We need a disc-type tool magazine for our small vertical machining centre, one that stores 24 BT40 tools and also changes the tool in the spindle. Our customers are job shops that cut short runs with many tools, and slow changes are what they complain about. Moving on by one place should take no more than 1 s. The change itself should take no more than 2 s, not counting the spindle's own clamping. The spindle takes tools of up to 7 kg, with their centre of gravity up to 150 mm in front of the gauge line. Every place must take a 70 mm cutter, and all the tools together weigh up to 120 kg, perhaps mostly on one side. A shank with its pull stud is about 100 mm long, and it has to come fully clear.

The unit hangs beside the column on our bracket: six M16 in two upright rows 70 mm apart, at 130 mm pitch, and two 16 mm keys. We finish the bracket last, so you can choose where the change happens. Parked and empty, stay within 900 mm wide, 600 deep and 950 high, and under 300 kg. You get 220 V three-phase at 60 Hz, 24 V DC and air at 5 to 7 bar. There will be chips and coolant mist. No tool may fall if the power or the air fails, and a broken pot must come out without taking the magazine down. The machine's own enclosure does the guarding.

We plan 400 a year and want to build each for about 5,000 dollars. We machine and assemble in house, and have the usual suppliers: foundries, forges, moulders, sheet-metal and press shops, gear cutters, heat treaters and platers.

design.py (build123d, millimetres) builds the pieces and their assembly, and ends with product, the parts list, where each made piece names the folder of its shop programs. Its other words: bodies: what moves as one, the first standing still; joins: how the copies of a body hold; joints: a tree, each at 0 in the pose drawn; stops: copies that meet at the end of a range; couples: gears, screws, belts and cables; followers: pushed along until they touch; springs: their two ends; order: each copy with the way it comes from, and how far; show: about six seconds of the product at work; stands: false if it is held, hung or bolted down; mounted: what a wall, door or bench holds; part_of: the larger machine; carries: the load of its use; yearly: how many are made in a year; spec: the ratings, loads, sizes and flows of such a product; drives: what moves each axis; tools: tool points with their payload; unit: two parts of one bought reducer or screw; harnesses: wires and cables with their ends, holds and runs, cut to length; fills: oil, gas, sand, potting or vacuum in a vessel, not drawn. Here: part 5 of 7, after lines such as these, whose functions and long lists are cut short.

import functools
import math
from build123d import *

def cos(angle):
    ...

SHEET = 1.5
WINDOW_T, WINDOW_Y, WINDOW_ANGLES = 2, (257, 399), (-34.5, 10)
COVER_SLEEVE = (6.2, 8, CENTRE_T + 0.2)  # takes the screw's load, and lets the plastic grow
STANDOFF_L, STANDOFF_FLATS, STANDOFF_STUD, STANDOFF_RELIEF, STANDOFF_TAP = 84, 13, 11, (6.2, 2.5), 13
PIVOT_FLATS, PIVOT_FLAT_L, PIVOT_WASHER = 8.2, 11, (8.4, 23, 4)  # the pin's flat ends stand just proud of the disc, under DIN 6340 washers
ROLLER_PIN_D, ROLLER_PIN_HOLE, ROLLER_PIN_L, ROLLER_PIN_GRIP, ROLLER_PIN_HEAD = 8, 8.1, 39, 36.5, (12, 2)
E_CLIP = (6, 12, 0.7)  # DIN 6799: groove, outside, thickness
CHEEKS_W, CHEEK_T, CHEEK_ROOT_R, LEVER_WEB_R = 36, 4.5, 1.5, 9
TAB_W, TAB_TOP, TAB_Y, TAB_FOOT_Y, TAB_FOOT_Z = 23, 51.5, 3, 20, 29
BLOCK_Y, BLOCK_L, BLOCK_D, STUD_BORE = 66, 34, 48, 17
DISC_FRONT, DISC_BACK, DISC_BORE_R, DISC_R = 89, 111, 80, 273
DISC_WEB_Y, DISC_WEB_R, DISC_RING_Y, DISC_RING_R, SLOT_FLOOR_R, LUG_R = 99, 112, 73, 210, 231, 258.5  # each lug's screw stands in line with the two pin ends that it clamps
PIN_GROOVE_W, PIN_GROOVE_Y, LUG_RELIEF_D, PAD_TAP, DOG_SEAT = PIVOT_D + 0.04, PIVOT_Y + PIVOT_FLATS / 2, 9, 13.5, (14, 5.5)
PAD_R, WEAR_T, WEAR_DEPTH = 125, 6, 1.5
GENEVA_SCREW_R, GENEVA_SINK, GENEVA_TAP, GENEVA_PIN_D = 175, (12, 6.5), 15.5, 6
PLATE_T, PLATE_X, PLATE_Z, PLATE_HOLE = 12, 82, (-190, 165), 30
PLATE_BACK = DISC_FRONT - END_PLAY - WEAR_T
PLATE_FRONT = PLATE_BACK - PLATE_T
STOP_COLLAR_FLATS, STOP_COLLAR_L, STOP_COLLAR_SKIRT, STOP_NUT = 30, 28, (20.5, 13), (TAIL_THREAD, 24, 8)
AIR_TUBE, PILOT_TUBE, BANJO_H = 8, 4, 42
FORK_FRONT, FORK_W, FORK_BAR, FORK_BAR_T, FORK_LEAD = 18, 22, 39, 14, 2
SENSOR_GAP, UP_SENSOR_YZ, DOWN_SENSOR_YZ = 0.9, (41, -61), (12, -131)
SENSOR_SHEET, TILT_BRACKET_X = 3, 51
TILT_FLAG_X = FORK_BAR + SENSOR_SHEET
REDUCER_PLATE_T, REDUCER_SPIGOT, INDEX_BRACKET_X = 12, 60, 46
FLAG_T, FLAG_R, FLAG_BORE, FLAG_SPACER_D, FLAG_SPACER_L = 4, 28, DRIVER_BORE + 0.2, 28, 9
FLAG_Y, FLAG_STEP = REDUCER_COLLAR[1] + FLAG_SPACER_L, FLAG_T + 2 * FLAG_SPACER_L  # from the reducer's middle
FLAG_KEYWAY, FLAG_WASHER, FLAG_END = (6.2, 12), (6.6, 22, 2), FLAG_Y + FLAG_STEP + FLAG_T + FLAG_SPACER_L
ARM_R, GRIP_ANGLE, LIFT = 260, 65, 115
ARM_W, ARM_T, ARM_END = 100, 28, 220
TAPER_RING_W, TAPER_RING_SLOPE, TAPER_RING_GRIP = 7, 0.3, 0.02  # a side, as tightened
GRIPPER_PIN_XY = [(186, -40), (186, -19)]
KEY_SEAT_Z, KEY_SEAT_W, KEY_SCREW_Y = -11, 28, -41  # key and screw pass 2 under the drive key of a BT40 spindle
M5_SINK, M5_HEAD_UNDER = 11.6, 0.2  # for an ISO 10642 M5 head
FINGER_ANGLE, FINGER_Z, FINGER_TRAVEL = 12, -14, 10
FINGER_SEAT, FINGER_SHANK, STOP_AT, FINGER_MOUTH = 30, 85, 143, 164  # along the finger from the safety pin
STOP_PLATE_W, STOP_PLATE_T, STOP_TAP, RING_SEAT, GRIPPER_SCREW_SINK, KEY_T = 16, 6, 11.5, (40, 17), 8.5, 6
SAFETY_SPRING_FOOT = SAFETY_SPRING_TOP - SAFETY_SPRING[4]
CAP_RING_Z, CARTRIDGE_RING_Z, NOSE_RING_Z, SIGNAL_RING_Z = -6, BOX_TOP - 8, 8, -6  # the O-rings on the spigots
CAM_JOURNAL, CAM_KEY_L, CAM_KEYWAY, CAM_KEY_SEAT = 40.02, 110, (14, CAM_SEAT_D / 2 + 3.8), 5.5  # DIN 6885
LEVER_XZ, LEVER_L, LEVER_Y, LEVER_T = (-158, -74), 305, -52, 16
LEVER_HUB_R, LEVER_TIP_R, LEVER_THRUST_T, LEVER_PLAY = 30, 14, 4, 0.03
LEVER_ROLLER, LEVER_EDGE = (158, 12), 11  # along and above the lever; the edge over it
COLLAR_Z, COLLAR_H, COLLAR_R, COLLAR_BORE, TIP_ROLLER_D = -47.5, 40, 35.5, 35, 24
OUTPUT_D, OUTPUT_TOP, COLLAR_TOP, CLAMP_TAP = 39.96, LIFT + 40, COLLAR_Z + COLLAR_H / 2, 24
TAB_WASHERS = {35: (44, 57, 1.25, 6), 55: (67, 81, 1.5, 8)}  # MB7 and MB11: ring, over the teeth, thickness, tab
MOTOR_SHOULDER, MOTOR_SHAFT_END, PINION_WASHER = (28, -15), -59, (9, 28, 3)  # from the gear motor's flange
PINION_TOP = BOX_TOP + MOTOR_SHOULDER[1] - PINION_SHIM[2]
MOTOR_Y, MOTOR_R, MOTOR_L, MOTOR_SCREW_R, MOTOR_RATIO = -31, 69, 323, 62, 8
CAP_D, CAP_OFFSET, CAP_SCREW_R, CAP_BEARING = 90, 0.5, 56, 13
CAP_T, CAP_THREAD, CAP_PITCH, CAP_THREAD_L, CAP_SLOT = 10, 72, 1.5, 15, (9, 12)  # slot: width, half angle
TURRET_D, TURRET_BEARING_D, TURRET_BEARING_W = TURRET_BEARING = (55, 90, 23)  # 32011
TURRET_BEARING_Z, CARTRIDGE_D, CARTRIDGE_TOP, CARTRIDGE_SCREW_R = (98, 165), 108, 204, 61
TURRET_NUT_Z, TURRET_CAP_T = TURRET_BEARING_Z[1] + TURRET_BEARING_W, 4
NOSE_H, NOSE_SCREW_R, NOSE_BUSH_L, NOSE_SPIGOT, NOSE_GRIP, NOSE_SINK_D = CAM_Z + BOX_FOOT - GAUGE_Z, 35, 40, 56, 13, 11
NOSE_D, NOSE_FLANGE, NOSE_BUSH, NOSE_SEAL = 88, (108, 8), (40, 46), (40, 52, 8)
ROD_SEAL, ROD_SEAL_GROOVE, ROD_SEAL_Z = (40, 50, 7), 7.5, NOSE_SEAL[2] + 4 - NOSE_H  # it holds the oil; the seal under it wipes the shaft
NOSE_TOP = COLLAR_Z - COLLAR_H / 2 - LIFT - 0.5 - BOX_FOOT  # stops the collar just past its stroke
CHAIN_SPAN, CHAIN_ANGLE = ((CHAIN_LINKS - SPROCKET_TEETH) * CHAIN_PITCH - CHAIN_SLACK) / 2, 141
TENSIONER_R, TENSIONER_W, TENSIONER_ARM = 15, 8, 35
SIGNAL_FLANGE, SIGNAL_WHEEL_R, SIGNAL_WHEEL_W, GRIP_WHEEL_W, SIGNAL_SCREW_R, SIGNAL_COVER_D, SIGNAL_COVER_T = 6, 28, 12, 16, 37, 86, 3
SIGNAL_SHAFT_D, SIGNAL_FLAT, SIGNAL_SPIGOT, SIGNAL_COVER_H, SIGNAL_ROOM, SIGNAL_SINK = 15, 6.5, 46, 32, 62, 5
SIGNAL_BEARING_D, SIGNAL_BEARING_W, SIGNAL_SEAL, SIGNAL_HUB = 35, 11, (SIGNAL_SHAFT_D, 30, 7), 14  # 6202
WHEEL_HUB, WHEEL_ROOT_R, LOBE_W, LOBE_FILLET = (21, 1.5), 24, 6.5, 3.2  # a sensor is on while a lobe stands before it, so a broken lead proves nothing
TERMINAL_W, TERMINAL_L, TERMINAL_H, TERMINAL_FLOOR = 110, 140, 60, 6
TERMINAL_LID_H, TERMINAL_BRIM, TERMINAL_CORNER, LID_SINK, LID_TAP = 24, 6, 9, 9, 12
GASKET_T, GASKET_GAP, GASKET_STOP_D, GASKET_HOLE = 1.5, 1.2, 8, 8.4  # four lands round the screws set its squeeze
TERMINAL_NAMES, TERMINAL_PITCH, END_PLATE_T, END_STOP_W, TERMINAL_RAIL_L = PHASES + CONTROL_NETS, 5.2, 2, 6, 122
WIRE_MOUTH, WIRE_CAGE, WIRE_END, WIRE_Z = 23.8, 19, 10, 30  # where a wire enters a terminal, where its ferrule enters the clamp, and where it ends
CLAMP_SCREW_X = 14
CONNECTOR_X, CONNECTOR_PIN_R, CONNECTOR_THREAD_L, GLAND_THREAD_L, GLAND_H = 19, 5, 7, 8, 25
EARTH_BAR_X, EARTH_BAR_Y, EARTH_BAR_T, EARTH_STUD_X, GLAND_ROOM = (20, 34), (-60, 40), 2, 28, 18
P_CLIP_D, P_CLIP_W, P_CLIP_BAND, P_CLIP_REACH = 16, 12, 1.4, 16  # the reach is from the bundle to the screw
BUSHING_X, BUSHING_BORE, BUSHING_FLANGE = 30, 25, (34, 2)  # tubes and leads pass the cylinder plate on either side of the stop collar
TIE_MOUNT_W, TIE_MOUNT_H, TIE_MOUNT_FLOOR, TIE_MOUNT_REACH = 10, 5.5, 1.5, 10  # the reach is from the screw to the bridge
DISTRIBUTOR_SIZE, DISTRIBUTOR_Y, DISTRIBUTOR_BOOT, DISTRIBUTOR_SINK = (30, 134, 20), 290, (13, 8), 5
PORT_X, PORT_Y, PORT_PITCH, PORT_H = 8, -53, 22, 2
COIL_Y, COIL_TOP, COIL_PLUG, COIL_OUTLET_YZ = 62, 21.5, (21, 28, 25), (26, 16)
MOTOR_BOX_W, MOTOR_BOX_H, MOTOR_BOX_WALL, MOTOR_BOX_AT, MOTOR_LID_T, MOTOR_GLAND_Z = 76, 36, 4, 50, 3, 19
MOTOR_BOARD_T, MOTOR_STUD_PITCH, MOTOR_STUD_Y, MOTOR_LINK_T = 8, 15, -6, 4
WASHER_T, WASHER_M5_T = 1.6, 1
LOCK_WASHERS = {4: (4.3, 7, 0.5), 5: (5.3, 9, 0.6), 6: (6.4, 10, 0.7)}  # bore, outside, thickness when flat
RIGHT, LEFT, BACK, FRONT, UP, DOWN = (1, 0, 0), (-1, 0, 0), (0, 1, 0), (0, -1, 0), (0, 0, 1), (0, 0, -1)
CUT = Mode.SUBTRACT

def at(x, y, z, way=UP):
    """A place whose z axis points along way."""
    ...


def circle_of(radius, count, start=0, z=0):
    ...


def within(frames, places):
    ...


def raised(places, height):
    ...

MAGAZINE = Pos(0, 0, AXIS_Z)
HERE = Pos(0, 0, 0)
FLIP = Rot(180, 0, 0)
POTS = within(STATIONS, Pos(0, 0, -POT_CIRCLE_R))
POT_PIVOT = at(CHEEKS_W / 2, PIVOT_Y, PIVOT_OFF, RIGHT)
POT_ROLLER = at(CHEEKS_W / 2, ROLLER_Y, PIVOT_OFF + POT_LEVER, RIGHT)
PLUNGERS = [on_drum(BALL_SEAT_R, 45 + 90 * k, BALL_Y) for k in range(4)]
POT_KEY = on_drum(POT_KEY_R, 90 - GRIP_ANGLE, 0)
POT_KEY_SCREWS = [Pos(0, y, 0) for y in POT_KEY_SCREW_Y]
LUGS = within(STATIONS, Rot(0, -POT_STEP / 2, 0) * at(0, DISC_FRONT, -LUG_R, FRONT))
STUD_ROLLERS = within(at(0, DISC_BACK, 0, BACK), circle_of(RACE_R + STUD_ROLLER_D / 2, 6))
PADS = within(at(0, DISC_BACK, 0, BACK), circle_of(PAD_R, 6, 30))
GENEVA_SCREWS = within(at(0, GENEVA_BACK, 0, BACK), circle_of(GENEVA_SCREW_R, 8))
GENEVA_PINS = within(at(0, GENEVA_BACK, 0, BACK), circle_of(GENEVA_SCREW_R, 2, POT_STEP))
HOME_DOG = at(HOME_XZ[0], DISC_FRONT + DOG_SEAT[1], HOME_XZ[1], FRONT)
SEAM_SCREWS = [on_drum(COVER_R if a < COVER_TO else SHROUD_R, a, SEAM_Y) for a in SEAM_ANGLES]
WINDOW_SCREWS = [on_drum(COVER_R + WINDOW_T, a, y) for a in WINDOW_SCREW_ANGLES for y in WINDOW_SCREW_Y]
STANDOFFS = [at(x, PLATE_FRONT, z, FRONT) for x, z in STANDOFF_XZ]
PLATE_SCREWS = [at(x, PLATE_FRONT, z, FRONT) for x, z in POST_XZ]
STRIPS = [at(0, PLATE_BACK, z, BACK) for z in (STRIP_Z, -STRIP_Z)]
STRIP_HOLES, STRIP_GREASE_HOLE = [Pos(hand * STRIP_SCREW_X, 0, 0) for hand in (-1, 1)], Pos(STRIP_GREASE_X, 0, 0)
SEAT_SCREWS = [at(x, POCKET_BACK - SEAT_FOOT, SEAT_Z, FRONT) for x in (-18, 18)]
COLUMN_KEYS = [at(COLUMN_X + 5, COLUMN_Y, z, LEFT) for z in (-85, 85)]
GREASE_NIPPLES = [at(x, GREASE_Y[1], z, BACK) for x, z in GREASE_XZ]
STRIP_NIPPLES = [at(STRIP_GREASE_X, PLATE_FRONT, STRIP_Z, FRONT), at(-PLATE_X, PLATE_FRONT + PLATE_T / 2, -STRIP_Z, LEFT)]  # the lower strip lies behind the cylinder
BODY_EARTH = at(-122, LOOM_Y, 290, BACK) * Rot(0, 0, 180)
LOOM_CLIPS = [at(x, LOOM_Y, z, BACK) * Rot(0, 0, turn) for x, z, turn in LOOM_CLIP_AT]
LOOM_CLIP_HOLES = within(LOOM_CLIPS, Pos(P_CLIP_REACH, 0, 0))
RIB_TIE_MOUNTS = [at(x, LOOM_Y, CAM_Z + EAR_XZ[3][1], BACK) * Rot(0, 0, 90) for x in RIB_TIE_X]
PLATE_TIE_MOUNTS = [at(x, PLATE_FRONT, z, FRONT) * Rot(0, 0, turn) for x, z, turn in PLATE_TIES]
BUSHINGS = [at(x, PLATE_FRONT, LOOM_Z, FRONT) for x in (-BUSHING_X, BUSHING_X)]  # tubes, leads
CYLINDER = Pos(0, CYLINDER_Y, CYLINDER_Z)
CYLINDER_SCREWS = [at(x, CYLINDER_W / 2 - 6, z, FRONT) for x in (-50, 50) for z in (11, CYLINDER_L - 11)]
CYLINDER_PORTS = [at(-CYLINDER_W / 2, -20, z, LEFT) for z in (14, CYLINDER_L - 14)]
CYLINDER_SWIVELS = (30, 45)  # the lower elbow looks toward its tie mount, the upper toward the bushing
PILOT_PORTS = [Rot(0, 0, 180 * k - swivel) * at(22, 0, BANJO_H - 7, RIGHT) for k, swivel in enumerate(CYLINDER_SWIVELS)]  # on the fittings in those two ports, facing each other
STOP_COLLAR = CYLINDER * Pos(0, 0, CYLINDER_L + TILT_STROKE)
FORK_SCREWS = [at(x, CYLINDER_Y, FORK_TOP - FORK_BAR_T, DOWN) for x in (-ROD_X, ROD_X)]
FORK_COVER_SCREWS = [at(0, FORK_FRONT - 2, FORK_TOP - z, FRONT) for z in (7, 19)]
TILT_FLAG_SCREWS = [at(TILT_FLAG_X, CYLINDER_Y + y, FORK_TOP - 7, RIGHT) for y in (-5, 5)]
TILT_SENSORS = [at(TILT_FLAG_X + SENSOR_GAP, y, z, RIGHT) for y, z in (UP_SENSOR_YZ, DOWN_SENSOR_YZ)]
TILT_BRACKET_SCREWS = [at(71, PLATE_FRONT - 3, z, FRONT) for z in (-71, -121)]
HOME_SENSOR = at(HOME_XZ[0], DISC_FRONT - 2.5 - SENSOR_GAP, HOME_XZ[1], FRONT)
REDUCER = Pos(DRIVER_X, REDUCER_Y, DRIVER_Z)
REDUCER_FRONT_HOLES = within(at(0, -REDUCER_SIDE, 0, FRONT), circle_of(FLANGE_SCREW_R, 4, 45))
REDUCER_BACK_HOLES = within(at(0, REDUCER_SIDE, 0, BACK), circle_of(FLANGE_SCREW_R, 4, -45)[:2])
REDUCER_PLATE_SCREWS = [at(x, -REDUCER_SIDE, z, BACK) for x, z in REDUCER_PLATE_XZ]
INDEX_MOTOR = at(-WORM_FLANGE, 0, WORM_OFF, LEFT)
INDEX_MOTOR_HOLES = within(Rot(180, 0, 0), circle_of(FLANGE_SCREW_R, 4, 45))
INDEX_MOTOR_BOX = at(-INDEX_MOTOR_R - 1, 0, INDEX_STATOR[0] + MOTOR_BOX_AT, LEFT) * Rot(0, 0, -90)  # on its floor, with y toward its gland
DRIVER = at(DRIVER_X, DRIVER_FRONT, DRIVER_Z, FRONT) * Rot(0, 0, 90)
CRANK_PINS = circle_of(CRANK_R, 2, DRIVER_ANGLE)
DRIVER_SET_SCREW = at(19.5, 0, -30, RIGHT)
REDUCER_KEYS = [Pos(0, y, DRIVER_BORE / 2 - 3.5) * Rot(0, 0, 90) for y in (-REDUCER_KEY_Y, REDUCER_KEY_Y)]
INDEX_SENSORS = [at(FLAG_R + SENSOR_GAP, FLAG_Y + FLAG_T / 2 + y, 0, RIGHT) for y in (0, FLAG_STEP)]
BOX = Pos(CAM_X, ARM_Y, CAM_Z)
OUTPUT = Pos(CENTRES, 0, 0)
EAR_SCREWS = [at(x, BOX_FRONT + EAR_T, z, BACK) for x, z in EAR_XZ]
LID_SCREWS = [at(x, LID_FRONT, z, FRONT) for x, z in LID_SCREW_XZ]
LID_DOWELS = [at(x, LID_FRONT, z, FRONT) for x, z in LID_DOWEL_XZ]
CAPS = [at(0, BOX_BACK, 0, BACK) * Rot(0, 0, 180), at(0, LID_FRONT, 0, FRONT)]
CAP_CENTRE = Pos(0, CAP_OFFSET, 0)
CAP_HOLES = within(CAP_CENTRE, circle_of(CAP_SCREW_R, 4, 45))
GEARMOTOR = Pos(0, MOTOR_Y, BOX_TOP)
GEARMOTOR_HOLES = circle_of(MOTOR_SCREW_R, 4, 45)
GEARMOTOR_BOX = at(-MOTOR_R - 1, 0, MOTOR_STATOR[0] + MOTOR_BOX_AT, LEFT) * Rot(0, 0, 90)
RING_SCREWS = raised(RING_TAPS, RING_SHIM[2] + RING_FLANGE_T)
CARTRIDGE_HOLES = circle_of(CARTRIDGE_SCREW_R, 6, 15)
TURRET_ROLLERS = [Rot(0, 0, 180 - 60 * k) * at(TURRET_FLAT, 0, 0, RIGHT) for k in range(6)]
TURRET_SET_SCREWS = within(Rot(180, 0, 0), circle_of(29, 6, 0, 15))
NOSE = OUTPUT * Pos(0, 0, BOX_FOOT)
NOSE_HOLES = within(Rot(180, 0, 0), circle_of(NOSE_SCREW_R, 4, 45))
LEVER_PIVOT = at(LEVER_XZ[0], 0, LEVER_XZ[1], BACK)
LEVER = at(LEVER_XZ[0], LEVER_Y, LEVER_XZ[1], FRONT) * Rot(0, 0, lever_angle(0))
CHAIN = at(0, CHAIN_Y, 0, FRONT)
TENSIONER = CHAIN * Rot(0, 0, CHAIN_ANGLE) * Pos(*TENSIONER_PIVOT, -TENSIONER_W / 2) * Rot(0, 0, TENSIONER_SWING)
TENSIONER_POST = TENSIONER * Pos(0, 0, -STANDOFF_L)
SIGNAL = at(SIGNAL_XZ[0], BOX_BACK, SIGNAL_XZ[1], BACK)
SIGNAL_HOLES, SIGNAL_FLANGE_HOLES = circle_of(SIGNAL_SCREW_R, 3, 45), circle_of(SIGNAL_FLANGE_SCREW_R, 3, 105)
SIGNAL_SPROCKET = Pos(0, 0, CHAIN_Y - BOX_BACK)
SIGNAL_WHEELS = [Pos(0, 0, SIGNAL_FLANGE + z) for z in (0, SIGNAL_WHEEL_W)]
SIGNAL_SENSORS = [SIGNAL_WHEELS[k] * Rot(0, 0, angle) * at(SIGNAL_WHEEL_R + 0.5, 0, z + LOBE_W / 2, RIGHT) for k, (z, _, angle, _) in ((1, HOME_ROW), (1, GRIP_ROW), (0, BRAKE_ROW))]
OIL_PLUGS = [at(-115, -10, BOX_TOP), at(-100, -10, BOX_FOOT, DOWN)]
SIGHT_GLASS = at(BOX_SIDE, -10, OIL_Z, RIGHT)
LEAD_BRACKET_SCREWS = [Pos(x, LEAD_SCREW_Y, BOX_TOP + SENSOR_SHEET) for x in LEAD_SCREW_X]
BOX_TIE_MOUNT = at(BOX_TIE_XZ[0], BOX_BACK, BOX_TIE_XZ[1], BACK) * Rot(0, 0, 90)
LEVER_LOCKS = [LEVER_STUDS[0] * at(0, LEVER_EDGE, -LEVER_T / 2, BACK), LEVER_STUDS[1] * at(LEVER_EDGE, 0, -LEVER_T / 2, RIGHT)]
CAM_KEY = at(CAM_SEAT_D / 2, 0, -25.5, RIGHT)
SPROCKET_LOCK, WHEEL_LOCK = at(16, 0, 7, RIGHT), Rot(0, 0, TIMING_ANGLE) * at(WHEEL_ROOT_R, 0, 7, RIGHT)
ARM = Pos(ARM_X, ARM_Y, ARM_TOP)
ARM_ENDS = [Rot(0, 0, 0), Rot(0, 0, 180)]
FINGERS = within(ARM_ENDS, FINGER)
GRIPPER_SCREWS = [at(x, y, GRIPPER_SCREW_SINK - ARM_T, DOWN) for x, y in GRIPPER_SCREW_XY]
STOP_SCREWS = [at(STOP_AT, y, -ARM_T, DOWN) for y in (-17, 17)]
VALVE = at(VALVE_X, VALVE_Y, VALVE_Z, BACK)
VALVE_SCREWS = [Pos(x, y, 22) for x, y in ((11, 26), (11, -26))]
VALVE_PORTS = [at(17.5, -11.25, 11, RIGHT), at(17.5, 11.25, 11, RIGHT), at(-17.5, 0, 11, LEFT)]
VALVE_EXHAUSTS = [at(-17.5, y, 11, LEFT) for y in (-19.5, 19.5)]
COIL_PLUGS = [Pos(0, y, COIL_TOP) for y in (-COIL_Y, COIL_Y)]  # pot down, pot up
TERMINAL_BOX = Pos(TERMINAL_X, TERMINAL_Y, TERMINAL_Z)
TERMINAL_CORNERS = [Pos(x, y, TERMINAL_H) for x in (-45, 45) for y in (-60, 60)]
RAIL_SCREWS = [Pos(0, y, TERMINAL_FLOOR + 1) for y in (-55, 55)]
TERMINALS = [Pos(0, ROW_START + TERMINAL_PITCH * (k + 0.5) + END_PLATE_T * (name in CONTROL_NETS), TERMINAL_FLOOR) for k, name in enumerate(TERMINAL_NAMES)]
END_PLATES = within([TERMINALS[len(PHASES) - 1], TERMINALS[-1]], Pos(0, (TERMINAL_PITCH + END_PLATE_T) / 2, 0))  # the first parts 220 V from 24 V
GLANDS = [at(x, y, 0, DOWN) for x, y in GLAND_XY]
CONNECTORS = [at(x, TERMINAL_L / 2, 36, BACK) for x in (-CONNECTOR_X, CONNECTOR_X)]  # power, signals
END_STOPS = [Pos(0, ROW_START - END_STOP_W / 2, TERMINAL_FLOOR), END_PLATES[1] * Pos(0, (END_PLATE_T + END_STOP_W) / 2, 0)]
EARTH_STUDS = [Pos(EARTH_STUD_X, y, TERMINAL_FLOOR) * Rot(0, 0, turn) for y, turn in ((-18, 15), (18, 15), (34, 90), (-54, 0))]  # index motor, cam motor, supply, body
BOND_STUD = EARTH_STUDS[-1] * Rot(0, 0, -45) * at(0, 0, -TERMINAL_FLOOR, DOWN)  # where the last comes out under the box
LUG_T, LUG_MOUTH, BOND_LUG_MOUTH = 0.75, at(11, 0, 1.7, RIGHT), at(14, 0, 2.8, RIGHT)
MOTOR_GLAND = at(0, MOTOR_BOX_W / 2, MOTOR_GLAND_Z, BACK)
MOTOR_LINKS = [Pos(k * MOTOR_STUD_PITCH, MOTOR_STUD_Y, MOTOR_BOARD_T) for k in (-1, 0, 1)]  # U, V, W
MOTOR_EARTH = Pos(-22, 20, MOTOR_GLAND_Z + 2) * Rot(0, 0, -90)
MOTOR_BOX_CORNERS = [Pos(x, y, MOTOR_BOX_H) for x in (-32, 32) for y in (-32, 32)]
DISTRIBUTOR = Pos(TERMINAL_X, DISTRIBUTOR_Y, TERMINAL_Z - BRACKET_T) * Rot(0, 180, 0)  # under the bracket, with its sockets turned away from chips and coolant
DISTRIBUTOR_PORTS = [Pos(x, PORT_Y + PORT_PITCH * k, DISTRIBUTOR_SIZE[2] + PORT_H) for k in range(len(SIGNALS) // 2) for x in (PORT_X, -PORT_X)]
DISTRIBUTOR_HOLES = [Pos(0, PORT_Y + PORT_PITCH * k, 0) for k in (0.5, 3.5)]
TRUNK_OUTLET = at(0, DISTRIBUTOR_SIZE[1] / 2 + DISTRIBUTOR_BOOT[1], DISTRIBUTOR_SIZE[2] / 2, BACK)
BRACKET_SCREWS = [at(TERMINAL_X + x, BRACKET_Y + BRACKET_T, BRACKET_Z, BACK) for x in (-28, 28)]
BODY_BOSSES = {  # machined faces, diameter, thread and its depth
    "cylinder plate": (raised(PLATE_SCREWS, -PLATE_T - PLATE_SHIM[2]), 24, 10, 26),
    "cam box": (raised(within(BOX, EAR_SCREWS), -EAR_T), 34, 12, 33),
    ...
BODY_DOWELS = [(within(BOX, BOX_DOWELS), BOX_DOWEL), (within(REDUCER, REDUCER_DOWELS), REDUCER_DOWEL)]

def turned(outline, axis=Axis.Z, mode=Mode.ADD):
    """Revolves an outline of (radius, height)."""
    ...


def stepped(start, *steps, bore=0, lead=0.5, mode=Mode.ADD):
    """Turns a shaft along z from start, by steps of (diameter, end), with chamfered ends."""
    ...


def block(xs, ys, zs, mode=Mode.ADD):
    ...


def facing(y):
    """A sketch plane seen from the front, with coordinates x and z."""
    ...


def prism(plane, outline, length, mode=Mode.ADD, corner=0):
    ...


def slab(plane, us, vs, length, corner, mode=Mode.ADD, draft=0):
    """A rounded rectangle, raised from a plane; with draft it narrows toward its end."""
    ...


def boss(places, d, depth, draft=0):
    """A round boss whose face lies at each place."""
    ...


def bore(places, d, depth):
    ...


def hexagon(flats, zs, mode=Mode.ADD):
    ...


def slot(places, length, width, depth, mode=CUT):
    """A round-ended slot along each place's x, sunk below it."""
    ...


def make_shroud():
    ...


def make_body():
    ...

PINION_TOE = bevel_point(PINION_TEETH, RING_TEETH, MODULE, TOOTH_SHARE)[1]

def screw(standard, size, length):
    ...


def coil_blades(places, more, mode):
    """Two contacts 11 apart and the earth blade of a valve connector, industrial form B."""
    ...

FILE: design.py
def make_tilt_valve():
    with BuildPart() as part:
        block((-17.5, 17.5), (-33.5, 33.5), (0, 22))
        block((-14.5, 14.5), (-76.5, 76.5), (0.5, COIL_TOP))
        for hand in (1, -1):
            boss(at(0, 84.5 * hand, 11, (0, hand, 0)), 14, 8)
        coil_blades(COIL_PLUGS, 0, Mode.ADD)
        bore(COIL_PLUGS, 3, 6)
        bore(VALVE_SCREWS, 4.3, 22)
        bore(VALVE_PORTS, 13.16, 10)
        bore(VALVE_EXHAUSTS, 9.73, 8)
        bore(VALVE_PORTS + VALVE_EXHAUSTS, 6, 17.5)
        bore([at(0, 3.5, 11, BACK), at(0, 23, 11, BACK)], 9, 18)
    return part.part


def elbow(tube_d):
    """Push-in elbow G1/4; the tube goes in from +x."""
    with BuildPart() as part:
        stepped(-7, (13.16, 0), (14, 22))
        hexagon(16, (0, 5.5))
        boss(at(24, 0, 15, RIGHT), tube_d + 5, 24)
        bore(at(24, 0, 15, RIGHT), tube_d, 16)
        bore(at(24, 0, 15, RIGHT), 5, 24)
        bore(Pos(0, 0, 18), 6, 25)
    return part.part


def pilot_socket(place):
    stepped(21.5, (16, BANJO_H))
    boss(place, PILOT_TUBE + 5, 18)
    bore(place, PILOT_TUBE, 13)
    bore(place, 2, 22)


def make_pilot_check_valve():
    """Shuts the air in under the piston, so that a pot stays up when the supply fails. Pressure in the other line opens it."""
    with BuildPart() as part:
        add(elbow(AIR_TUBE))
        pilot_socket(PILOT_PORTS[0])
    return part.part


def make_speed_control():
    with BuildPart() as part:
        add(elbow(AIR_TUBE))
        pilot_socket(PILOT_PORTS[1])
        bore(Pos(0, 0, BANJO_H - 4), 6, BANJO_H)
    return part.part


def make_silencer():
    with BuildPart() as part:
        stepped(-6, (9.73, 0), (9, 16))
        hexagon(12, (0, 4))
    return part.part


def make_filler_plug():
    with BuildPart() as part:
        stepped(-12, (20, 0), (16, 10), (22, 18))
        hexagon(24, (0, 7))
        bore(at(0, 0, -12, DOWN), 6, 23)
        bore(at(12, 0, 8.5, RIGHT), 2, 24)
    return part.part


def make_drain_plug():
    with BuildPart() as part:
        stepped(-14, (20, 0), (25, 4))
        hexagon(10, (-3.5, 4), CUT)
    return part.part


def make_sight_glass():
    with BuildPart() as part:
        stepped(-10, (26.44, 0))
        hexagon(32, (0, 8))
        bore(Pos(0, 0, 8), 22, 2)
        bore(Pos(0, 0, 3), 20, 13)
    return part.part


def gland(cable_d):
    """M16, with its seal tightened on the cable."""
    with BuildPart() as part:
        stepped(-GLAND_THREAD_L, (16, 0), (15.2, 5.5), (21.2, GLAND_H), bore=cable_d, lead=1)
        hexagon(19, (0, 3.5))
        bore(at(0, 0, -GLAND_THREAD_L, DOWN), 10.5, GLAND_THREAD_L + 10)
    return part.part


def connector(pins, pin_d):
    """An inlet, so that the live side has the sockets; a rib keys its plug."""
    with BuildPart() as part:
        stepped(-CONNECTOR_THREAD_L, (25, 0), (27, 22))
        hexagon(29, (0, 4))
        bore(Pos(0, 0, 22), 23, 12)
        boss(circle_of(CONNECTOR_PIN_R, len(pins), 0, 18), pin_d, 8)
        block((10, 12), (-1, 1), (10, 20))
    return part.part


def make_distributor():
    """Ten M8 sockets to IEC 61076-2-104, with 24 V on each pin 1 and 0 V on each pin 3; each pin 4 has its own core in the trunk."""
    width, length, height = DISTRIBUTOR_SIZE
    with BuildPart() as part:
        slab(Plane.XY, (-width / 2, width / 2), (-length / 2, length / 2), height, 4)
        boss(TRUNK_OUTLET, *DISTRIBUTOR_BOOT)
        boss(DISTRIBUTOR_PORTS, 11, PORT_H)
        bore(DISTRIBUTOR_PORTS, 8, 7)
        bore(raised(DISTRIBUTOR_HOLES, height), 4.5, height)
        bore(raised(DISTRIBUTOR_HOLES, height), 8, DISTRIBUTOR_SINK)
    return part.part


def make_bushing():
    """Its barb catches behind the plate, on fingers that slits set free."""
    (flange_d, flange_t), r, inner = BUSHING_FLANGE, PLATE_HOLE / 2 - 0.1, BUSHING_BORE / 2
    with BuildPart() as part:
        turned([(inner, flange_t, 1.5), (flange_d / 2, flange_t), (flange_d / 2, 0), (r, 0), (r, -PLATE_T), (r + 0.6, -PLATE_T), (r - 0.5, -PLATE_T - 3), (r - 1.5, -PLATE_T - 3), (r - 1.5, -2), (inner, 0)])
        slot(circle_of(0, 4, 45, -2)[:2], flange_d, 1, PLATE_T + 1)
    return part.part


def make_tie_mount():
    """The bundle lies along y, over the screw's head and on the bridge under which the tie passes."""
    half, y = TIE_MOUNT_W / 2, TIE_MOUNT_REACH
    with BuildPart() as part:
        slab(Plane.XY, (-half, half), (-half, y + half), TIE_MOUNT_FLOOR, 2)
        slab(Plane.XY, (-3, 3), (y - 4.5, y + 4.5), TIE_MOUNT_H, 1)
        block((-half, half), (y - 2.7, y + 2.7), (TIE_MOUNT_FLOOR, TIE_MOUNT_H - 2), CUT)
        bore(Pos(0, 0, TIE_MOUNT_FLOOR), 4.4, TIE_MOUNT_FLOOR)
    return part.part


def make_loom_clip():
    """The bundle runs along y over the origin, and the screw stands at +x."""
    d, width, band, hole_x = P_CLIP_D, P_CLIP_W, P_CLIP_BAND, P_CLIP_REACH
    loop, bend, upper, end = (d + band) / 2, 1 + band / 2, 1.5 * band + 0.2, hole_x + width / 2
    fall = math.degrees(math.asin((d / 2 + band - upper - bend) / (loop + bend)))
    with BuildPart() as part:
        with BuildLine(Plane.XZ) as path:
            Line((end, band / 2), (0, band / 2))
            CenterArc((0, d / 2 + band), loop, -90, -270 - fall)
            CenterArc(((loop + bend) * cos(fall), upper + bend), bend, 180 - fall, 90 + fall)
            Line(((loop + bend) * cos(fall), upper), (end, upper))
        with BuildSketch(Plane((end, 0, band / 2), BACK, LEFT)):
            Rectangle(width, band)
        sweep(path=path.line)
        bore(Pos(hole_x, 0, 5), 5.3, 5)
        fillet(part.edges().filter_by(Axis.Z).group_by(Axis.X)[-1], 0.4 * width)
    return part.part


GREASE_NIPPLE_D = 6  # thread, major diameter
GREASE_NIPPLE_DEEP = 5.5  # length of the thread
GREASE_NIPPLE_AF = 7  # hexagon, across flats
GREASE_NIPPLE_BODY = 3  # height of the hexagon
GREASE_NIPPLE_ANGLE = 0  # the head's lean from the thread's axis
GREASE_NIPPLE_Z = 3  # height at which the head's axis leaves the thread's
GREASE_NIPPLE_OUT = 0  # along the head's axis to its foot
GREASE_NIPPLE_HEAD = 6.5  # diameter of the head's bead, which the coupler grips


def make_grease_nipple_nipple():
    lean = math.radians(GREASE_NIPPLE_ANGLE)
    along = (math.sin(lean), 0, math.cos(lean))
    with BuildPart() as nipple:
        Cylinder(GREASE_NIPPLE_D / 2, GREASE_NIPPLE_DEEP, align=(Align.CENTER, Align.CENTER, Align.MAX))
        chamfer(nipple.edges().group_by(Axis.Z)[0], 0.6)
        with BuildSketch():
            RegularPolygon(GREASE_NIPPLE_AF / 2, 6, major_radius=False, rotation=30)  # a flat faces +x
        extrude(amount=GREASE_NIPPLE_BODY)
        with BuildSketch(Plane(origin=(0, 0, GREASE_NIPPLE_Z), x_dir=(along[2], 0, -along[0]), z_dir=(0, -1, 0))):  # half the head
            f = GREASE_NIPPLE_OUT
            Polygon((0, 0), (3, 0), (3, f), (2.45, f + 1.4), (2.45, f + 2.8), (GREASE_NIPPLE_HEAD / 2, f + 3.8), (GREASE_NIPPLE_HEAD / 2, f + 4.9), (1.6, f + 7.5), (0, f + 7.5), align=None)
        revolve(axis=Axis((0, 0, GREASE_NIPPLE_Z), along))
        with Locations(Plane(origin=(0, 0, GREASE_NIPPLE_Z), x_dir=(along[2], 0, -along[0]), z_dir=along).offset(GREASE_NIPPLE_OUT + 7.5)):
            Cylinder(1, 1, mode=Mode.SUBTRACT)
            with Locations((0, 0, -0.9)):
                Sphere(0.9)  # the ball that closes it
        with Locations((0, 0, -GREASE_NIPPLE_DEEP)):
            Cylinder(1.25, GREASE_NIPPLE_DEEP + GREASE_NIPPLE_Z, align=(Align.CENTER, Align.CENTER, Align.MIN), mode=Mode.SUBTRACT)
    return nipple.part


def ring_lug(mouth, barrel_d):
    """For M4; the wire leaves along +x."""
    barrel_l = mouth.position.X - 6.2
    with BuildPart() as part:
        boss(Pos(0, 0, LUG_T), 8, LUG_T)
        block((0, 6.8), (-0.4 * barrel_d, 0.4 * barrel_d), (0, LUG_T))
        boss(mouth, barrel_d, barrel_l)
        bore(mouth, barrel_d - 1.6, barrel_l)
        bore(Pos(0, 0, LUG_T), 4.3, LUG_T)
    return part.part


def make_terminal_rail():
    with BuildPart() as part:
        half = [(13.5, 0), (13.5, 6.5), (17.5, 6.5), (17.5, 7.5), (12.5, 7.5), (12.5, 1)]
        prism(facing(TERMINAL_RAIL_L / 2), [*half, *[(-x, z) for x, z in half[::-1]]], TERMINAL_RAIL_L)
        bore(raised(RAIL_SCREWS, -TERMINAL_FLOOR), 5.5, 1)
    return part.part


def on_rail(width, *side):
    """A block whose lips take the flanges of a 35 mm rail."""
    half = [(17.5, 7.5), (17.5, 6.45), (16.9, 6.45), (17.8, 3.5), (18.9, 3.5), (18.9, 9), *side]
    prism(facing(width / 2), [*half, *[(-x, z) for x, z in half[::-1]]], width)


TERMINAL_SIDE = [(WIRE_MOUTH, 10), (WIRE_MOUTH, 39), (16.7, 39), (16.7, 49.5)]


def make_end_plate():
    with BuildPart() as part:
        on_rail(END_PLATE_T, *TERMINAL_SIDE)
    return part.part


def make_terminal():
    with BuildPart() as part:
        on_rail(TERMINAL_PITCH, *TERMINAL_SIDE)
        bore(circle_of(CLAMP_SCREW_X, 2, 0, 49.5), 3.6, 49.5 - WIRE_Z)
        block((-WIRE_MOUTH, WIRE_MOUTH), (-2, 2), (WIRE_Z - 2.5, WIRE_Z + 2.5), CUT)
        add(make_terminal_contact(), mode=CUT)
    return part.part


def make_terminal_contact():
    """The current bar with its two clamping screws."""
    with BuildPart() as part:
        block((-WIRE_CAGE, WIRE_CAGE), (-2, 2), (WIRE_Z - 3, WIRE_Z + 3))
        with Locations(circle_of(CLAMP_SCREW_X, 2, 0, WIRE_Z + 6)):
            Cylinder(1.7, 8)
        bore([at(side[0] * WIRE_CAGE, 0, WIRE_Z, side) for side in (LEFT, RIGHT)], 1.7, WIRE_CAGE - WIRE_END)
    return part.part


def make_end_stop():
    with BuildPart() as part:
        on_rail(END_STOP_W, (21, 10), (21, 17), (8, 25))
        bore(Pos(0, 0, 25), 5.5, 5)
    return part.part


# ---- Where each copy stands
ALONG_Y = at(0, 0, 0, BACK)
ROLLER_PINS = within(POTS, POT_ROLLER)
CAM_BEARINGS = within(BOX, within(CAPS, Pos(0, 0, -CAP_BEARING) * FLIP))
TURRET_BEARINGS = within(BOX * OUTPUT, [Pos(0, 0, TURRET_BEARING_Z[0]) * FLIP, Pos(0, 0, TURRET_BEARING_Z[1])])

SIGNAL_BEARINGS = within(BOX * SIGNAL, [SIGNAL_SPROCKET * Pos(0, 0, SIGNAL_HUB), Pos(0, 0, SIGNAL_FLANGE - SIGNAL_BEARING_W)])
SENSORS = [*TILT_SENSORS, HOME_SENSOR, *within(REDUCER, INDEX_SENSORS)]
SENSOR_SEATS = [*[(TILT_BRACKET_X - TILT_FLAG_X - SENSOR_GAP, SENSOR_SHEET)] * 2, (HOME_SENSOR.position.Y - PLATE_BACK, PLATE_T),
                *[(INDEX_BRACKET_X - FLAG_R - SENSOR_GAP, SENSOR_SHEET)] * 2]
CYLINDER_ELBOWS = [CYLINDER * port * Rot(0, 0, swivel) for port, swivel in zip(CYLINDER_PORTS, CYLINDER_SWIVELS)]
VALVE_ELBOWS = [VALVE * port * Rot(0, 0, swivel) for port, swivel in zip(VALVE_PORTS, (-50, -70, 0))]
ARM_FINGERS = within(ARM, FINGERS)
GRIPPER_KEYS = within(within(ARM, ARM_ENDS), Pos(ARM_R, KEY_SCREW_Y, KEY_SEAT_Z))
MOTOR_BOXES = [REDUCER * INDEX_MOTOR * Rot(0, 0, 180) * INDEX_MOTOR_BOX, BOX * GEARMOTOR * GEARMOTOR_BOX]
PHASE_LUGS = within(MOTOR_BOXES, within(MOTOR_LINKS, Pos(0, 0, MOTOR_LINK_T) * Rot(0, 0, 90)))
*BAR_LUGS, BAR_STUD = raised(within(TERMINAL_BOX, EARTH_STUDS), EARTH_BAR_T)
EARTH_LUGS = [*BAR_LUGS, *within(MOTOR_BOXES, MOTOR_EARTH)]
BOND_LUGS = [BODY_EARTH, TERMINAL_BOX * BOND_STUD]
EARTH_WASHERS, STUD_WASHERS = raised([*EARTH_LUGS, BOND_LUGS[0]], LUG_T), raised([*PHASE_LUGS, BOND_LUGS[1]], LUG_T)
FLAGS = REDUCER * ALONG_Y * Rot(0, 0, -90)
PINION = BOX * Pos(0, MOTOR_Y, 0)
LOOM_WASHERS = raised(LOOM_CLIP_HOLES, 2 * P_CLIP_BAND + 0.2)
TIE_MOUNTS = [*RIB_TIE_MOUNTS, *PLATE_TIE_MOUNTS, BOX * BOX_TIE_MOUNT]

PLACES = {
    "Body": HERE, "Shroud": HERE, "Shroud lip": HERE, "Rear cover": HERE, "Cover rib": HERE, "Skirt gusset": HERE, "Window": HERE,
    "Window nut": within(WINDOW_SCREWS, Pos(0, 0, -WINDOW_T - SHEET - 0.02) * FLIP),
    "Centre cover": at(0, PLATE_FRONT - STANDOFF_L, 0, FRONT),
    "Cover sleeve": raised(STANDOFFS, STANDOFF_L),
    "Standoff": [*STANDOFFS, BOX * TENSIONER_POST],
    "Column key": COLUMN_KEYS,
    "Roller race": ALONG_Y,
    "Pot seat": HERE, "Disc": HERE, "Geneva wheel": HERE,
    "Geneva pin": raised(GENEVA_PINS, -25),
    "Seat washer": SEAT_SCREWS,
    "Stud roller": STUD_ROLLERS,
    "Stud roller nut": within(STUD_ROLLERS, Pos(0, 0, DISC_WEB_Y - DISC_BACK) * FLIP),
    "Wear pad": PADS,
    "Pot": POTS,
    "Number tag": within(POTS, at(0, TAB_Y, TAB_TOP - TAB_W / 2, FRONT)),
    "Pot key": within(POTS, POT_KEY),
    "Pot key screw": within(within(POTS, POT_KEY), POT_KEY_SCREWS),
    "Gripping block": within(POTS, at(0, BLOCK_Y, 0, BACK)),
    "Ball plunger": within(POTS, PLUNGERS),
    "Pot roller": raised(ROLLER_PINS, -CHEEKS_W / 2),
    "Roller pin": ROLLER_PINS,
    "Roller pin clip": raised(ROLLER_PINS, -ROLLER_PIN_GRIP - E_CLIP[2]),
    "Pivot pin": within(POTS, raised(POT_PIVOT, -CHEEKS_W / 2)),
    "Pivot washer": raised(LUGS, DISC_FRONT + PIVOT_FLATS - PIN_GROOVE_Y),
    "Plate shim": BODY_BOSSES["cylinder plate"][0],
    "Cylinder plate": HERE, "Tilt fork": HERE, "Fork cover": HERE, "Tilt flag": HERE, "Tilt sensor bracket": HERE,
    "Wear strip": STRIPS,
    "Tilt cylinder": CYLINDER, "Tilt piston": CYLINDER,
    "Stop collar": STOP_COLLAR, "Stop nut": raised(STOP_COLLAR, STOP_COLLAR_L),
    "Fork shim": within(raised(FORK_SCREWS, -FORK_BAR_T), FLIP),
    "Pilot check valve": CYLINDER_ELBOWS[0], "Speed control": CYLINDER_ELBOWS[1],
    "Tilt valve": VALVE,
    "Valve elbow": VALVE_ELBOWS[:2],
    "Air inlet": VALVE_ELBOWS[2],
    "Silencer": within(VALVE, VALVE_EXHAUSTS),
    "Proximity sensor": SENSORS,
    "Sensor nut": [place * Pos(0, 0, z) for place, (near, grip) in zip(SENSORS, SENSOR_SEATS) for z in (near - 4, near + grip) if z > 0],
    "Reducer plate": REDUCER, "Reducer": REDUCER, "Index sensor bracket": REDUCER,
    "Reducer shaft": REDUCER * ALONG_Y,
    **dict.fromkeys(["Reducer worm", "Index motor", "Index motor cowl", "Index motor shaft"], REDUCER * INDEX_MOTOR * Rot(0, 0, 180)),
    "Geneva driver": DRIVER,
    "Driver key": REDUCER * REDUCER_KEYS[0], "Flag key": REDUCER * REDUCER_KEYS[1],
    "Geneva roller": within(DRIVER, CRANK_PINS),
    "Brake flag": raised(FLAGS, FLAG_Y),
    "Flag spacer": [FLAGS * Pos(0, 0, FLAG_Y + step + side) for step in (0, FLAG_STEP) for side in (-FLAG_SPACER_L, FLAG_T)],
    "Count flag": raised(FLAGS, FLAG_Y + FLAG_STEP),
    "Flag washer": raised(FLAGS, FLAG_END),
    **{name: raised(places, -dowel[2] / 2) for name, (places, dowel) in zip(("Cam box dowel", "Reducer dowel"), BODY_DOWELS)},
    "Cam housing": BOX, "Cam lid": BOX, "Globoidal cam": BOX, "Face cam": BOX, "Bevel ring": BOX, "Ring shim": BOX,
    "Lid dowel": within(BOX, raised(LID_DOWELS, -24)),
    "Eccentric cap": within(BOX, within(CAPS, CAP_CENTRE)),
    "Cap O-ring": within(BOX, raised(within(CAPS, CAP_CENTRE), CAP_RING_Z)),
    "Cap nut": within(BOX, CAPS),
    "Cam bearing cup": CAM_BEARINGS, "Cam bearing cone": CAM_BEARINGS,
    "Camshaft": BOX * ALONG_Y,
    "Cam key": raised(BOX * ALONG_Y * CAM_KEY, -CAM_KEY_SEAT),
    "Cam sprocket": BOX * CHAIN,
    **dict.fromkeys(["Gearmotor", "Gearmotor cowl", "Gearmotor shaft"], BOX * GEARMOTOR),
    "Bevel pinion": PINION,
    "Pinion shim": raised(PINION, PINION_TOP),
    "Pinion washer": PINION * at(0, 0, PINION_TOE, DOWN),
    "Pinion key": BOX * GEARMOTOR * at(7.5, 0, -34, RIGHT),
    "Turret": BOX * OUTPUT, "Turret cartridge": BOX * OUTPUT, "Output shaft": BOX * OUTPUT,
    "Turret roller": within(BOX * OUTPUT, TURRET_ROLLERS),
    "Turret bearing cup": TURRET_BEARINGS, "Turret bearing cone": TURRET_BEARINGS,
    "Turret tab washer": BOX * OUTPUT * Pos(0, 0, TURRET_NUT_Z),
    "Turret nut": BOX * OUTPUT * Pos(0, 0, TURRET_NUT_Z + TAB_WASHERS[TURRET_D][2]),
    "Cartridge O-ring": BOX * OUTPUT * Pos(0, 0, CARTRIDGE_RING_Z),
    "Turret cap": BOX * OUTPUT * Pos(0, 0, CARTRIDGE_TOP),
    "Lift collar": BOX * OUTPUT * Pos(0, 0, COLLAR_Z),
    "Collar tab washer": BOX * OUTPUT * Pos(0, 0, COLLAR_TOP),
    "Collar nut": BOX * OUTPUT * Pos(0, 0, COLLAR_TOP + TAB_WASHERS[COLLAR_BORE][2]),
    "Nose": BOX * NOSE,
    "Nose bush": BOX * NOSE * Pos(0, 0, NOSE_TOP - NOSE_BUSH_L),
    "Nose seal": BOX * NOSE * at(0, 0, NOSE_SEAL[2] - NOSE_H, DOWN),
    "Nose rod seal": BOX * NOSE * Pos(0, 0, ROD_SEAL_Z),
    "Nose O-ring": BOX * NOSE * Pos(0, 0, NOSE_RING_Z),
    "Lift lever": BOX * LEVER,
    "Lever pivot": BOX * LEVER_PIVOT, "Lever sleeve": BOX * LEVER_PIVOT,
    "Lever shim": BOX * LEVER_PIVOT * at(0, 0, LEVER_Y - LEVER_THRUST_T - LEVER_PLAY, DOWN),
    "Lever needle bearing": BOX * LEVER_PIVOT * Pos(0, 0, LEVER_Y),
    "Lever thrust bearing": [BOX * LEVER_PIVOT * Pos(0, 0, LEVER_Y + z) for z in (LEVER_T, -LEVER_THRUST_T - LEVER_PLAY)],
    "Face cam roller": BOX * LEVER * Pos(*LEVER_ROLLER, 0),
    "Collar roller": BOX * LEVER * Pos(LEVER_L, 0, -LEVER_T) * FLIP,
    "Signal housing": BOX * SIGNAL, "Signal shaft": BOX * SIGNAL, "Signal cover": BOX * SIGNAL,
    "Signal sprocket": BOX * SIGNAL * SIGNAL_SPROCKET,
    "Signal chain": BOX * CHAIN * Rot(0, 0, CHAIN_ANGLE),
    "Chain tensioner": BOX * TENSIONER,
    "Tensioner washer": BOX * TENSIONER * Pos(0, 0, TENSIONER_W),
    "Signal bearing outer": SIGNAL_BEARINGS, "Signal bearing inner": SIGNAL_BEARINGS,
    "Signal seal": BOX * SIGNAL * Pos(0, 0, SIGNAL_FLANGE - SIGNAL_BEARING_W - 1) * FLIP,
    "Signal O-ring": BOX * SIGNAL * Pos(0, 0, SIGNAL_RING_Z),
    "Signal wheel": BOX * SIGNAL * SIGNAL_WHEELS[0], "Grip wheel": BOX * SIGNAL * SIGNAL_WHEELS[1],
    "Signal sensor": within(BOX * SIGNAL, SIGNAL_SENSORS),
    "Signal sensor nut": within(BOX * SIGNAL, raised(SIGNAL_SENSORS, 14.5)),
    "Filler plug": BOX * OIL_PLUGS[0], "Drain plug": BOX * OIL_PLUGS[1],
    "Sight glass": BOX * SIGHT_GLASS,
    "Arm": ARM, "Arm shim": ARM,
    **dict.fromkeys(["Taper ring", "Taper sleeve"], [ARM * Pos(0, 0, RING_SEAT[1] - ARM_T - TAPER_RING_W * (k + 0.5)) for k in range(2)]),
    "Clamp cap": ARM * Pos(0, 0, -ARM_T),
    "Gripper": within(ARM, ARM_ENDS),
    "Gripper pin": within(within(ARM, ARM_ENDS), [Pos(x, y, -25) for x, y in GRIPPER_PIN_XY]),
    "Gripper key": GRIPPER_KEYS,
    "Finger": within(ARM_FINGERS, at(0, 0, FINGER_Z, RIGHT)),
    "Finger spring": within(ARM_FINGERS, at(FINGER_SEAT, 0, FINGER_Z, RIGHT)),
    "Stop plate": ARM_FINGERS, "Safety pin": ARM_FINGERS,
    "Safety bush": raised(ARM_FINGERS, -11),
    "Safety wiper": raised(ARM_FINGERS, -3),
    "Safety spring": raised(ARM_FINGERS, SAFETY_SPRING_FOOT),
    "Spring cover": raised(ARM_FINGERS, -ARM_T),
    "Terminal bracket": HERE, "Terminal box": TERMINAL_BOX,
    "Terminal lid": TERMINAL_BOX * Pos(0, 0, TERMINAL_H),
    "Terminal rail": TERMINAL_BOX * Pos(0, 0, TERMINAL_FLOOR),
    **dict.fromkeys(["Terminal", "Terminal contact"], within(TERMINAL_BOX, TERMINALS)),
    "Gland": [*within(TERMINAL_BOX, GLANDS[:2]), *within(MOTOR_BOXES, MOTOR_GLAND)], "Trunk gland": TERMINAL_BOX * GLANDS[2],
    "Connector": TERMINAL_BOX * CONNECTORS[0], "Signal connector": TERMINAL_BOX * CONNECTORS[1],
    "End stop": within(TERMINAL_BOX, END_STOPS), "End plate": within(TERMINAL_BOX, END_PLATES),
    "Terminal gasket": TERMINAL_BOX * Pos(0, 0, TERMINAL_H - GASKET_GAP),
    "Earth bar": TERMINAL_BOX,
    "Earth washer": [*EARTH_WASHERS, BAR_STUD],
    "Earth lug": EARTH_LUGS, "Bond lug": BOND_LUGS, "Phase lug": PHASE_LUGS,
    "Lug washer": STUD_WASHERS, "Lug nut": raised(STUD_WASHERS, LOCK_WASHERS[4][2]),
    "Index motor board": MOTOR_BOXES[0], "Index motor terminal": within(MOTOR_BOXES[0], MOTOR_LINKS),
    "Gearmotor board": MOTOR_BOXES[1], "Gearmotor terminal": within(MOTOR_BOXES[1], MOTOR_LINKS),
    "Junction cover": MOTOR_BOXES,
    "Distributor": DISTRIBUTOR, "Coil plug": within(VALVE, COIL_PLUGS),
    "Bushing": BUSHINGS, "Tie mount": TIE_MOUNTS, "Lead bracket": BOX,
    "Grease nipple": GREASE_NIPPLES + STRIP_NIPPLES,
    "Loom clip": LOOM_CLIPS, "Loom clip washer": LOOM_WASHERS,
    "Tilt flag lock washer": TILT_FLAG_SCREWS,
    "Tilt bracket lock washer": TILT_BRACKET_SCREWS,
    "Index bracket lock washer": within(REDUCER, raised(REDUCER_BACK_HOLES, SENSOR_SHEET)),
    "Flag lock washer": raised(FLAGS, FLAG_END + FLAG_WASHER[2]),
}
# Set screws, plungers, roller studs and all screws on moving parts go in with thread lock, the rail screws with sealant. Earth screws go in dry, on bare metal.
SCREWS = {  # standard, thread, length, places
    "Seam screw": ("ISO7380", 8, 12, SEAM_SCREWS),
    "Window screw": ("ISO7380", 5, 12, WINDOW_SCREWS),
    "Centre cover screw": ("ISO7380", 6, 16, raised(STANDOFFS, STANDOFF_L + COVER_SLEEVE[2])),
    "Column key screw": ("ISO4762", 5, 16, raised(COLUMN_KEYS, 4)),
    "Seat screw": ("ISO4762", 6, 16, raised(SEAT_SCREWS, WASHER_T)),
    "Pad screw": ("ISO10642", 6, 16, raised(PADS, WEAR_T - WEAR_DEPTH)),
    "Geneva screw": ("ISO4762", 6, 20, raised(GENEVA_SCREWS, -GENEVA_SINK[1])),
    "Strip screw": ("ISO10642", 6, 16, raised(within(STRIPS, STRIP_HOLES), WEAR_T - WEAR_DEPTH)),
    "Home dog screw": ("ISO4762", 8, 16, HOME_DOG),
    "Pivot screw": ("ISO4762", 8, 25, raised(PLACES["Pivot washer"], PIVOT_WASHER[2])),  # tightened to 15 N m
    "Plate screw": ("ISO4762", 10, 35, PLATE_SCREWS),
    "Cylinder screw": ("ISO4762", 8, 16, within(CYLINDER, CYLINDER_SCREWS)),
    "Fork screw": ("ISO4762", 8, 30, FORK_SCREWS),
    "Fork cover screw": ("ISO7380", 5, 10, FORK_COVER_SCREWS),
    "Tilt flag screw": ("ISO4762", 5, 12, raised(TILT_FLAG_SCREWS, LOCK_WASHERS[5][2])),
    "Tilt bracket screw": ("ISO4762", 6, 14, raised(TILT_BRACKET_SCREWS, LOCK_WASHERS[6][2])),
    "Valve screw": ("ISO4762", 4, 30, within(VALVE, VALVE_SCREWS)),
    "Reducer plate screw": ("ISO4762", 8, 30, within(REDUCER, REDUCER_PLATE_SCREWS)),
    "Reducer screw": ("ISO4762", 6, 20, within(REDUCER, raised(REDUCER_FRONT_HOLES, REDUCER_PLATE_T))),
    "Index motor screw": ("ISO4017", 5, 16, within(REDUCER * INDEX_MOTOR, raised(INDEX_MOTOR_HOLES, 6))),
    "Index bracket screw": ("ISO4762", 6, 14, raised(PLACES["Index bracket lock washer"], LOCK_WASHERS[6][2])),
    "Driver set screw": ("ISO4026", 6, 8, DRIVER * DRIVER_SET_SCREW),
    "Flag screw": ("ISO4762", 6, 20, raised(PLACES["Flag lock washer"], LOCK_WASHERS[6][2])),
    "Cam box screw": ("ISO4762", 12, 55, within(BOX, EAR_SCREWS)),
    "Lid screw": ("ISO4762", 8, 25, within(BOX, LID_SCREWS)),
    "Cap screw": ("ISO4762", 8, 20, within(BOX, raised(within(CAPS, CAP_HOLES), 10))),
    "Nut set screw": ("ISO4026", 6, 20, within(BOX, within(CAPS, at(CAP_THREAD / 2 + 20, 0, CAP_T / 2, RIGHT)))),
    "Ring screw": ("ISO4762", 8, 20, within(BOX, RING_SCREWS)),
    "Gearmotor screw": ("ISO4762", 8, 25, within(BOX * GEARMOTOR, raised(GEARMOTOR_HOLES, 12))),
    "Pinion screw": ("ISO4762", 8, 20, raised(PLACES["Pinion washer"], PINION_WASHER[2])),
    "Lever set screw": ("ISO4026", 6, 6, within(BOX * LEVER, LEVER_LOCKS)),
    "Turret set screw": ("ISO4026", 6, 10, within(BOX * OUTPUT, TURRET_SET_SCREWS)),
    "Cartridge screw": ("ISO4762", 6, 35, within(BOX * OUTPUT, raised(CARTRIDGE_HOLES, CARTRIDGE_TOP + TURRET_CAP_T))),
    "Nose screw": ("ISO4762", 6, 25, within(BOX * NOSE, raised(NOSE_HOLES, NOSE_GRIP))),
    "Signal screw": ("ISO4762", 5, 40, within(BOX * SIGNAL, raised(SIGNAL_HOLES, SIGNAL_FLANGE + SIGNAL_COVER_H - SIGNAL_SINK))),
    "Signal housing screw": ("ISO10642", 5, 12, within(BOX * SIGNAL, raised(SIGNAL_FLANGE_HOLES, SIGNAL_FLANGE - M5_HEAD_UNDER))),
    "Tensioner screw": ("ISO4762", 6, 20, raised(PLACES["Tensioner washer"], WASHER_T)),
    "Sprocket set screw": ("ISO4026", 6, 8, PLACES["Signal sprocket"] * at(14.5, 0, 7, RIGHT)),
    "Wheel set screw": ("ISO4026", 6, 16, within(within(BOX * SIGNAL, SIGNAL_WHEELS), raised(WHEEL_LOCK, SIGNAL_SHAFT_D / 2 + 16 - WHEEL_ROOT_R))),
    "Clamp screw": ("ISO4762", 12, 35, ARM * at(0, 0, -ARM_T - 12, DOWN)),  # tightened to 100 N m, the arm holds 300 N m
    "Gripper screw": ("ISO4762", 8, 16, within(within(ARM, ARM_ENDS), GRIPPER_SCREWS)),
    "Key screw": ("ISO10642", 5, 16, raised(GRIPPER_KEYS, KEY_T - M5_HEAD_UNDER)),
    "Stop plate screw": ("ISO7380", 5, 16, within(ARM_FINGERS, STOP_SCREWS)),
    "Terminal bracket screw": ("ISO4762", 8, 20, BRACKET_SCREWS),
    "Rail screw": ("ISO4762", 5, 12, within(TERMINAL_BOX, RAIL_SCREWS)),
    "Terminal lid screw": ("ISO4762", 4, 25, within(TERMINAL_BOX, raised(TERMINAL_CORNERS, TERMINAL_LID_H - LID_SINK))),
    "Earth screw": ("ISO4762", 4, 10, raised(EARTH_WASHERS, LOCK_WASHERS[4][2])),
    "Earth stud": ("ISO4762", 4, 16, raised(BAR_STUD, LOCK_WASHERS[4][2])),

    "Junction cover screw": ("ISO4762", 4, 12, within(MOTOR_BOXES, raised(MOTOR_BOX_CORNERS, MOTOR_LID_T))),
    "Distributor screw": ("ISO4762", 4, 20, within(DISTRIBUTOR, raised(DISTRIBUTOR_HOLES, DISTRIBUTOR_SIZE[2] - DISTRIBUTOR_SINK))),
    "Coil plug screw": ("ISO4762", 3, 30, within(VALVE, raised(COIL_PLUGS, COIL_PLUG[2]))),
    "Tie mount screw": ("ISO7380", 4, 10, raised(TIE_MOUNTS, TIE_MOUNT_FLOOR)),
    "Lead bracket screw": ("ISO4762", 5, 12, within(BOX, LEAD_BRACKET_SCREWS)),
    "Loom clip screw": ("ISO4762", 5, 12, raised(LOOM_WASHERS, WASHER_M5_T)),
}
PLACES = {name: within(MAGAZINE, places) for name, places in (PLACES | {name: row[3] for name, row in SCREWS.items()}).items()}


def placed(name, piece=None):
    return [place * (piece or screw(*SCREWS[name][:3])) for place in PLACES[name]]


if __name__ == "__main__":
    assembly = Compound(children=[
        *placed("Body", make_body()),  # Body
        *placed("Shroud", make_shroud()),  # Shroud
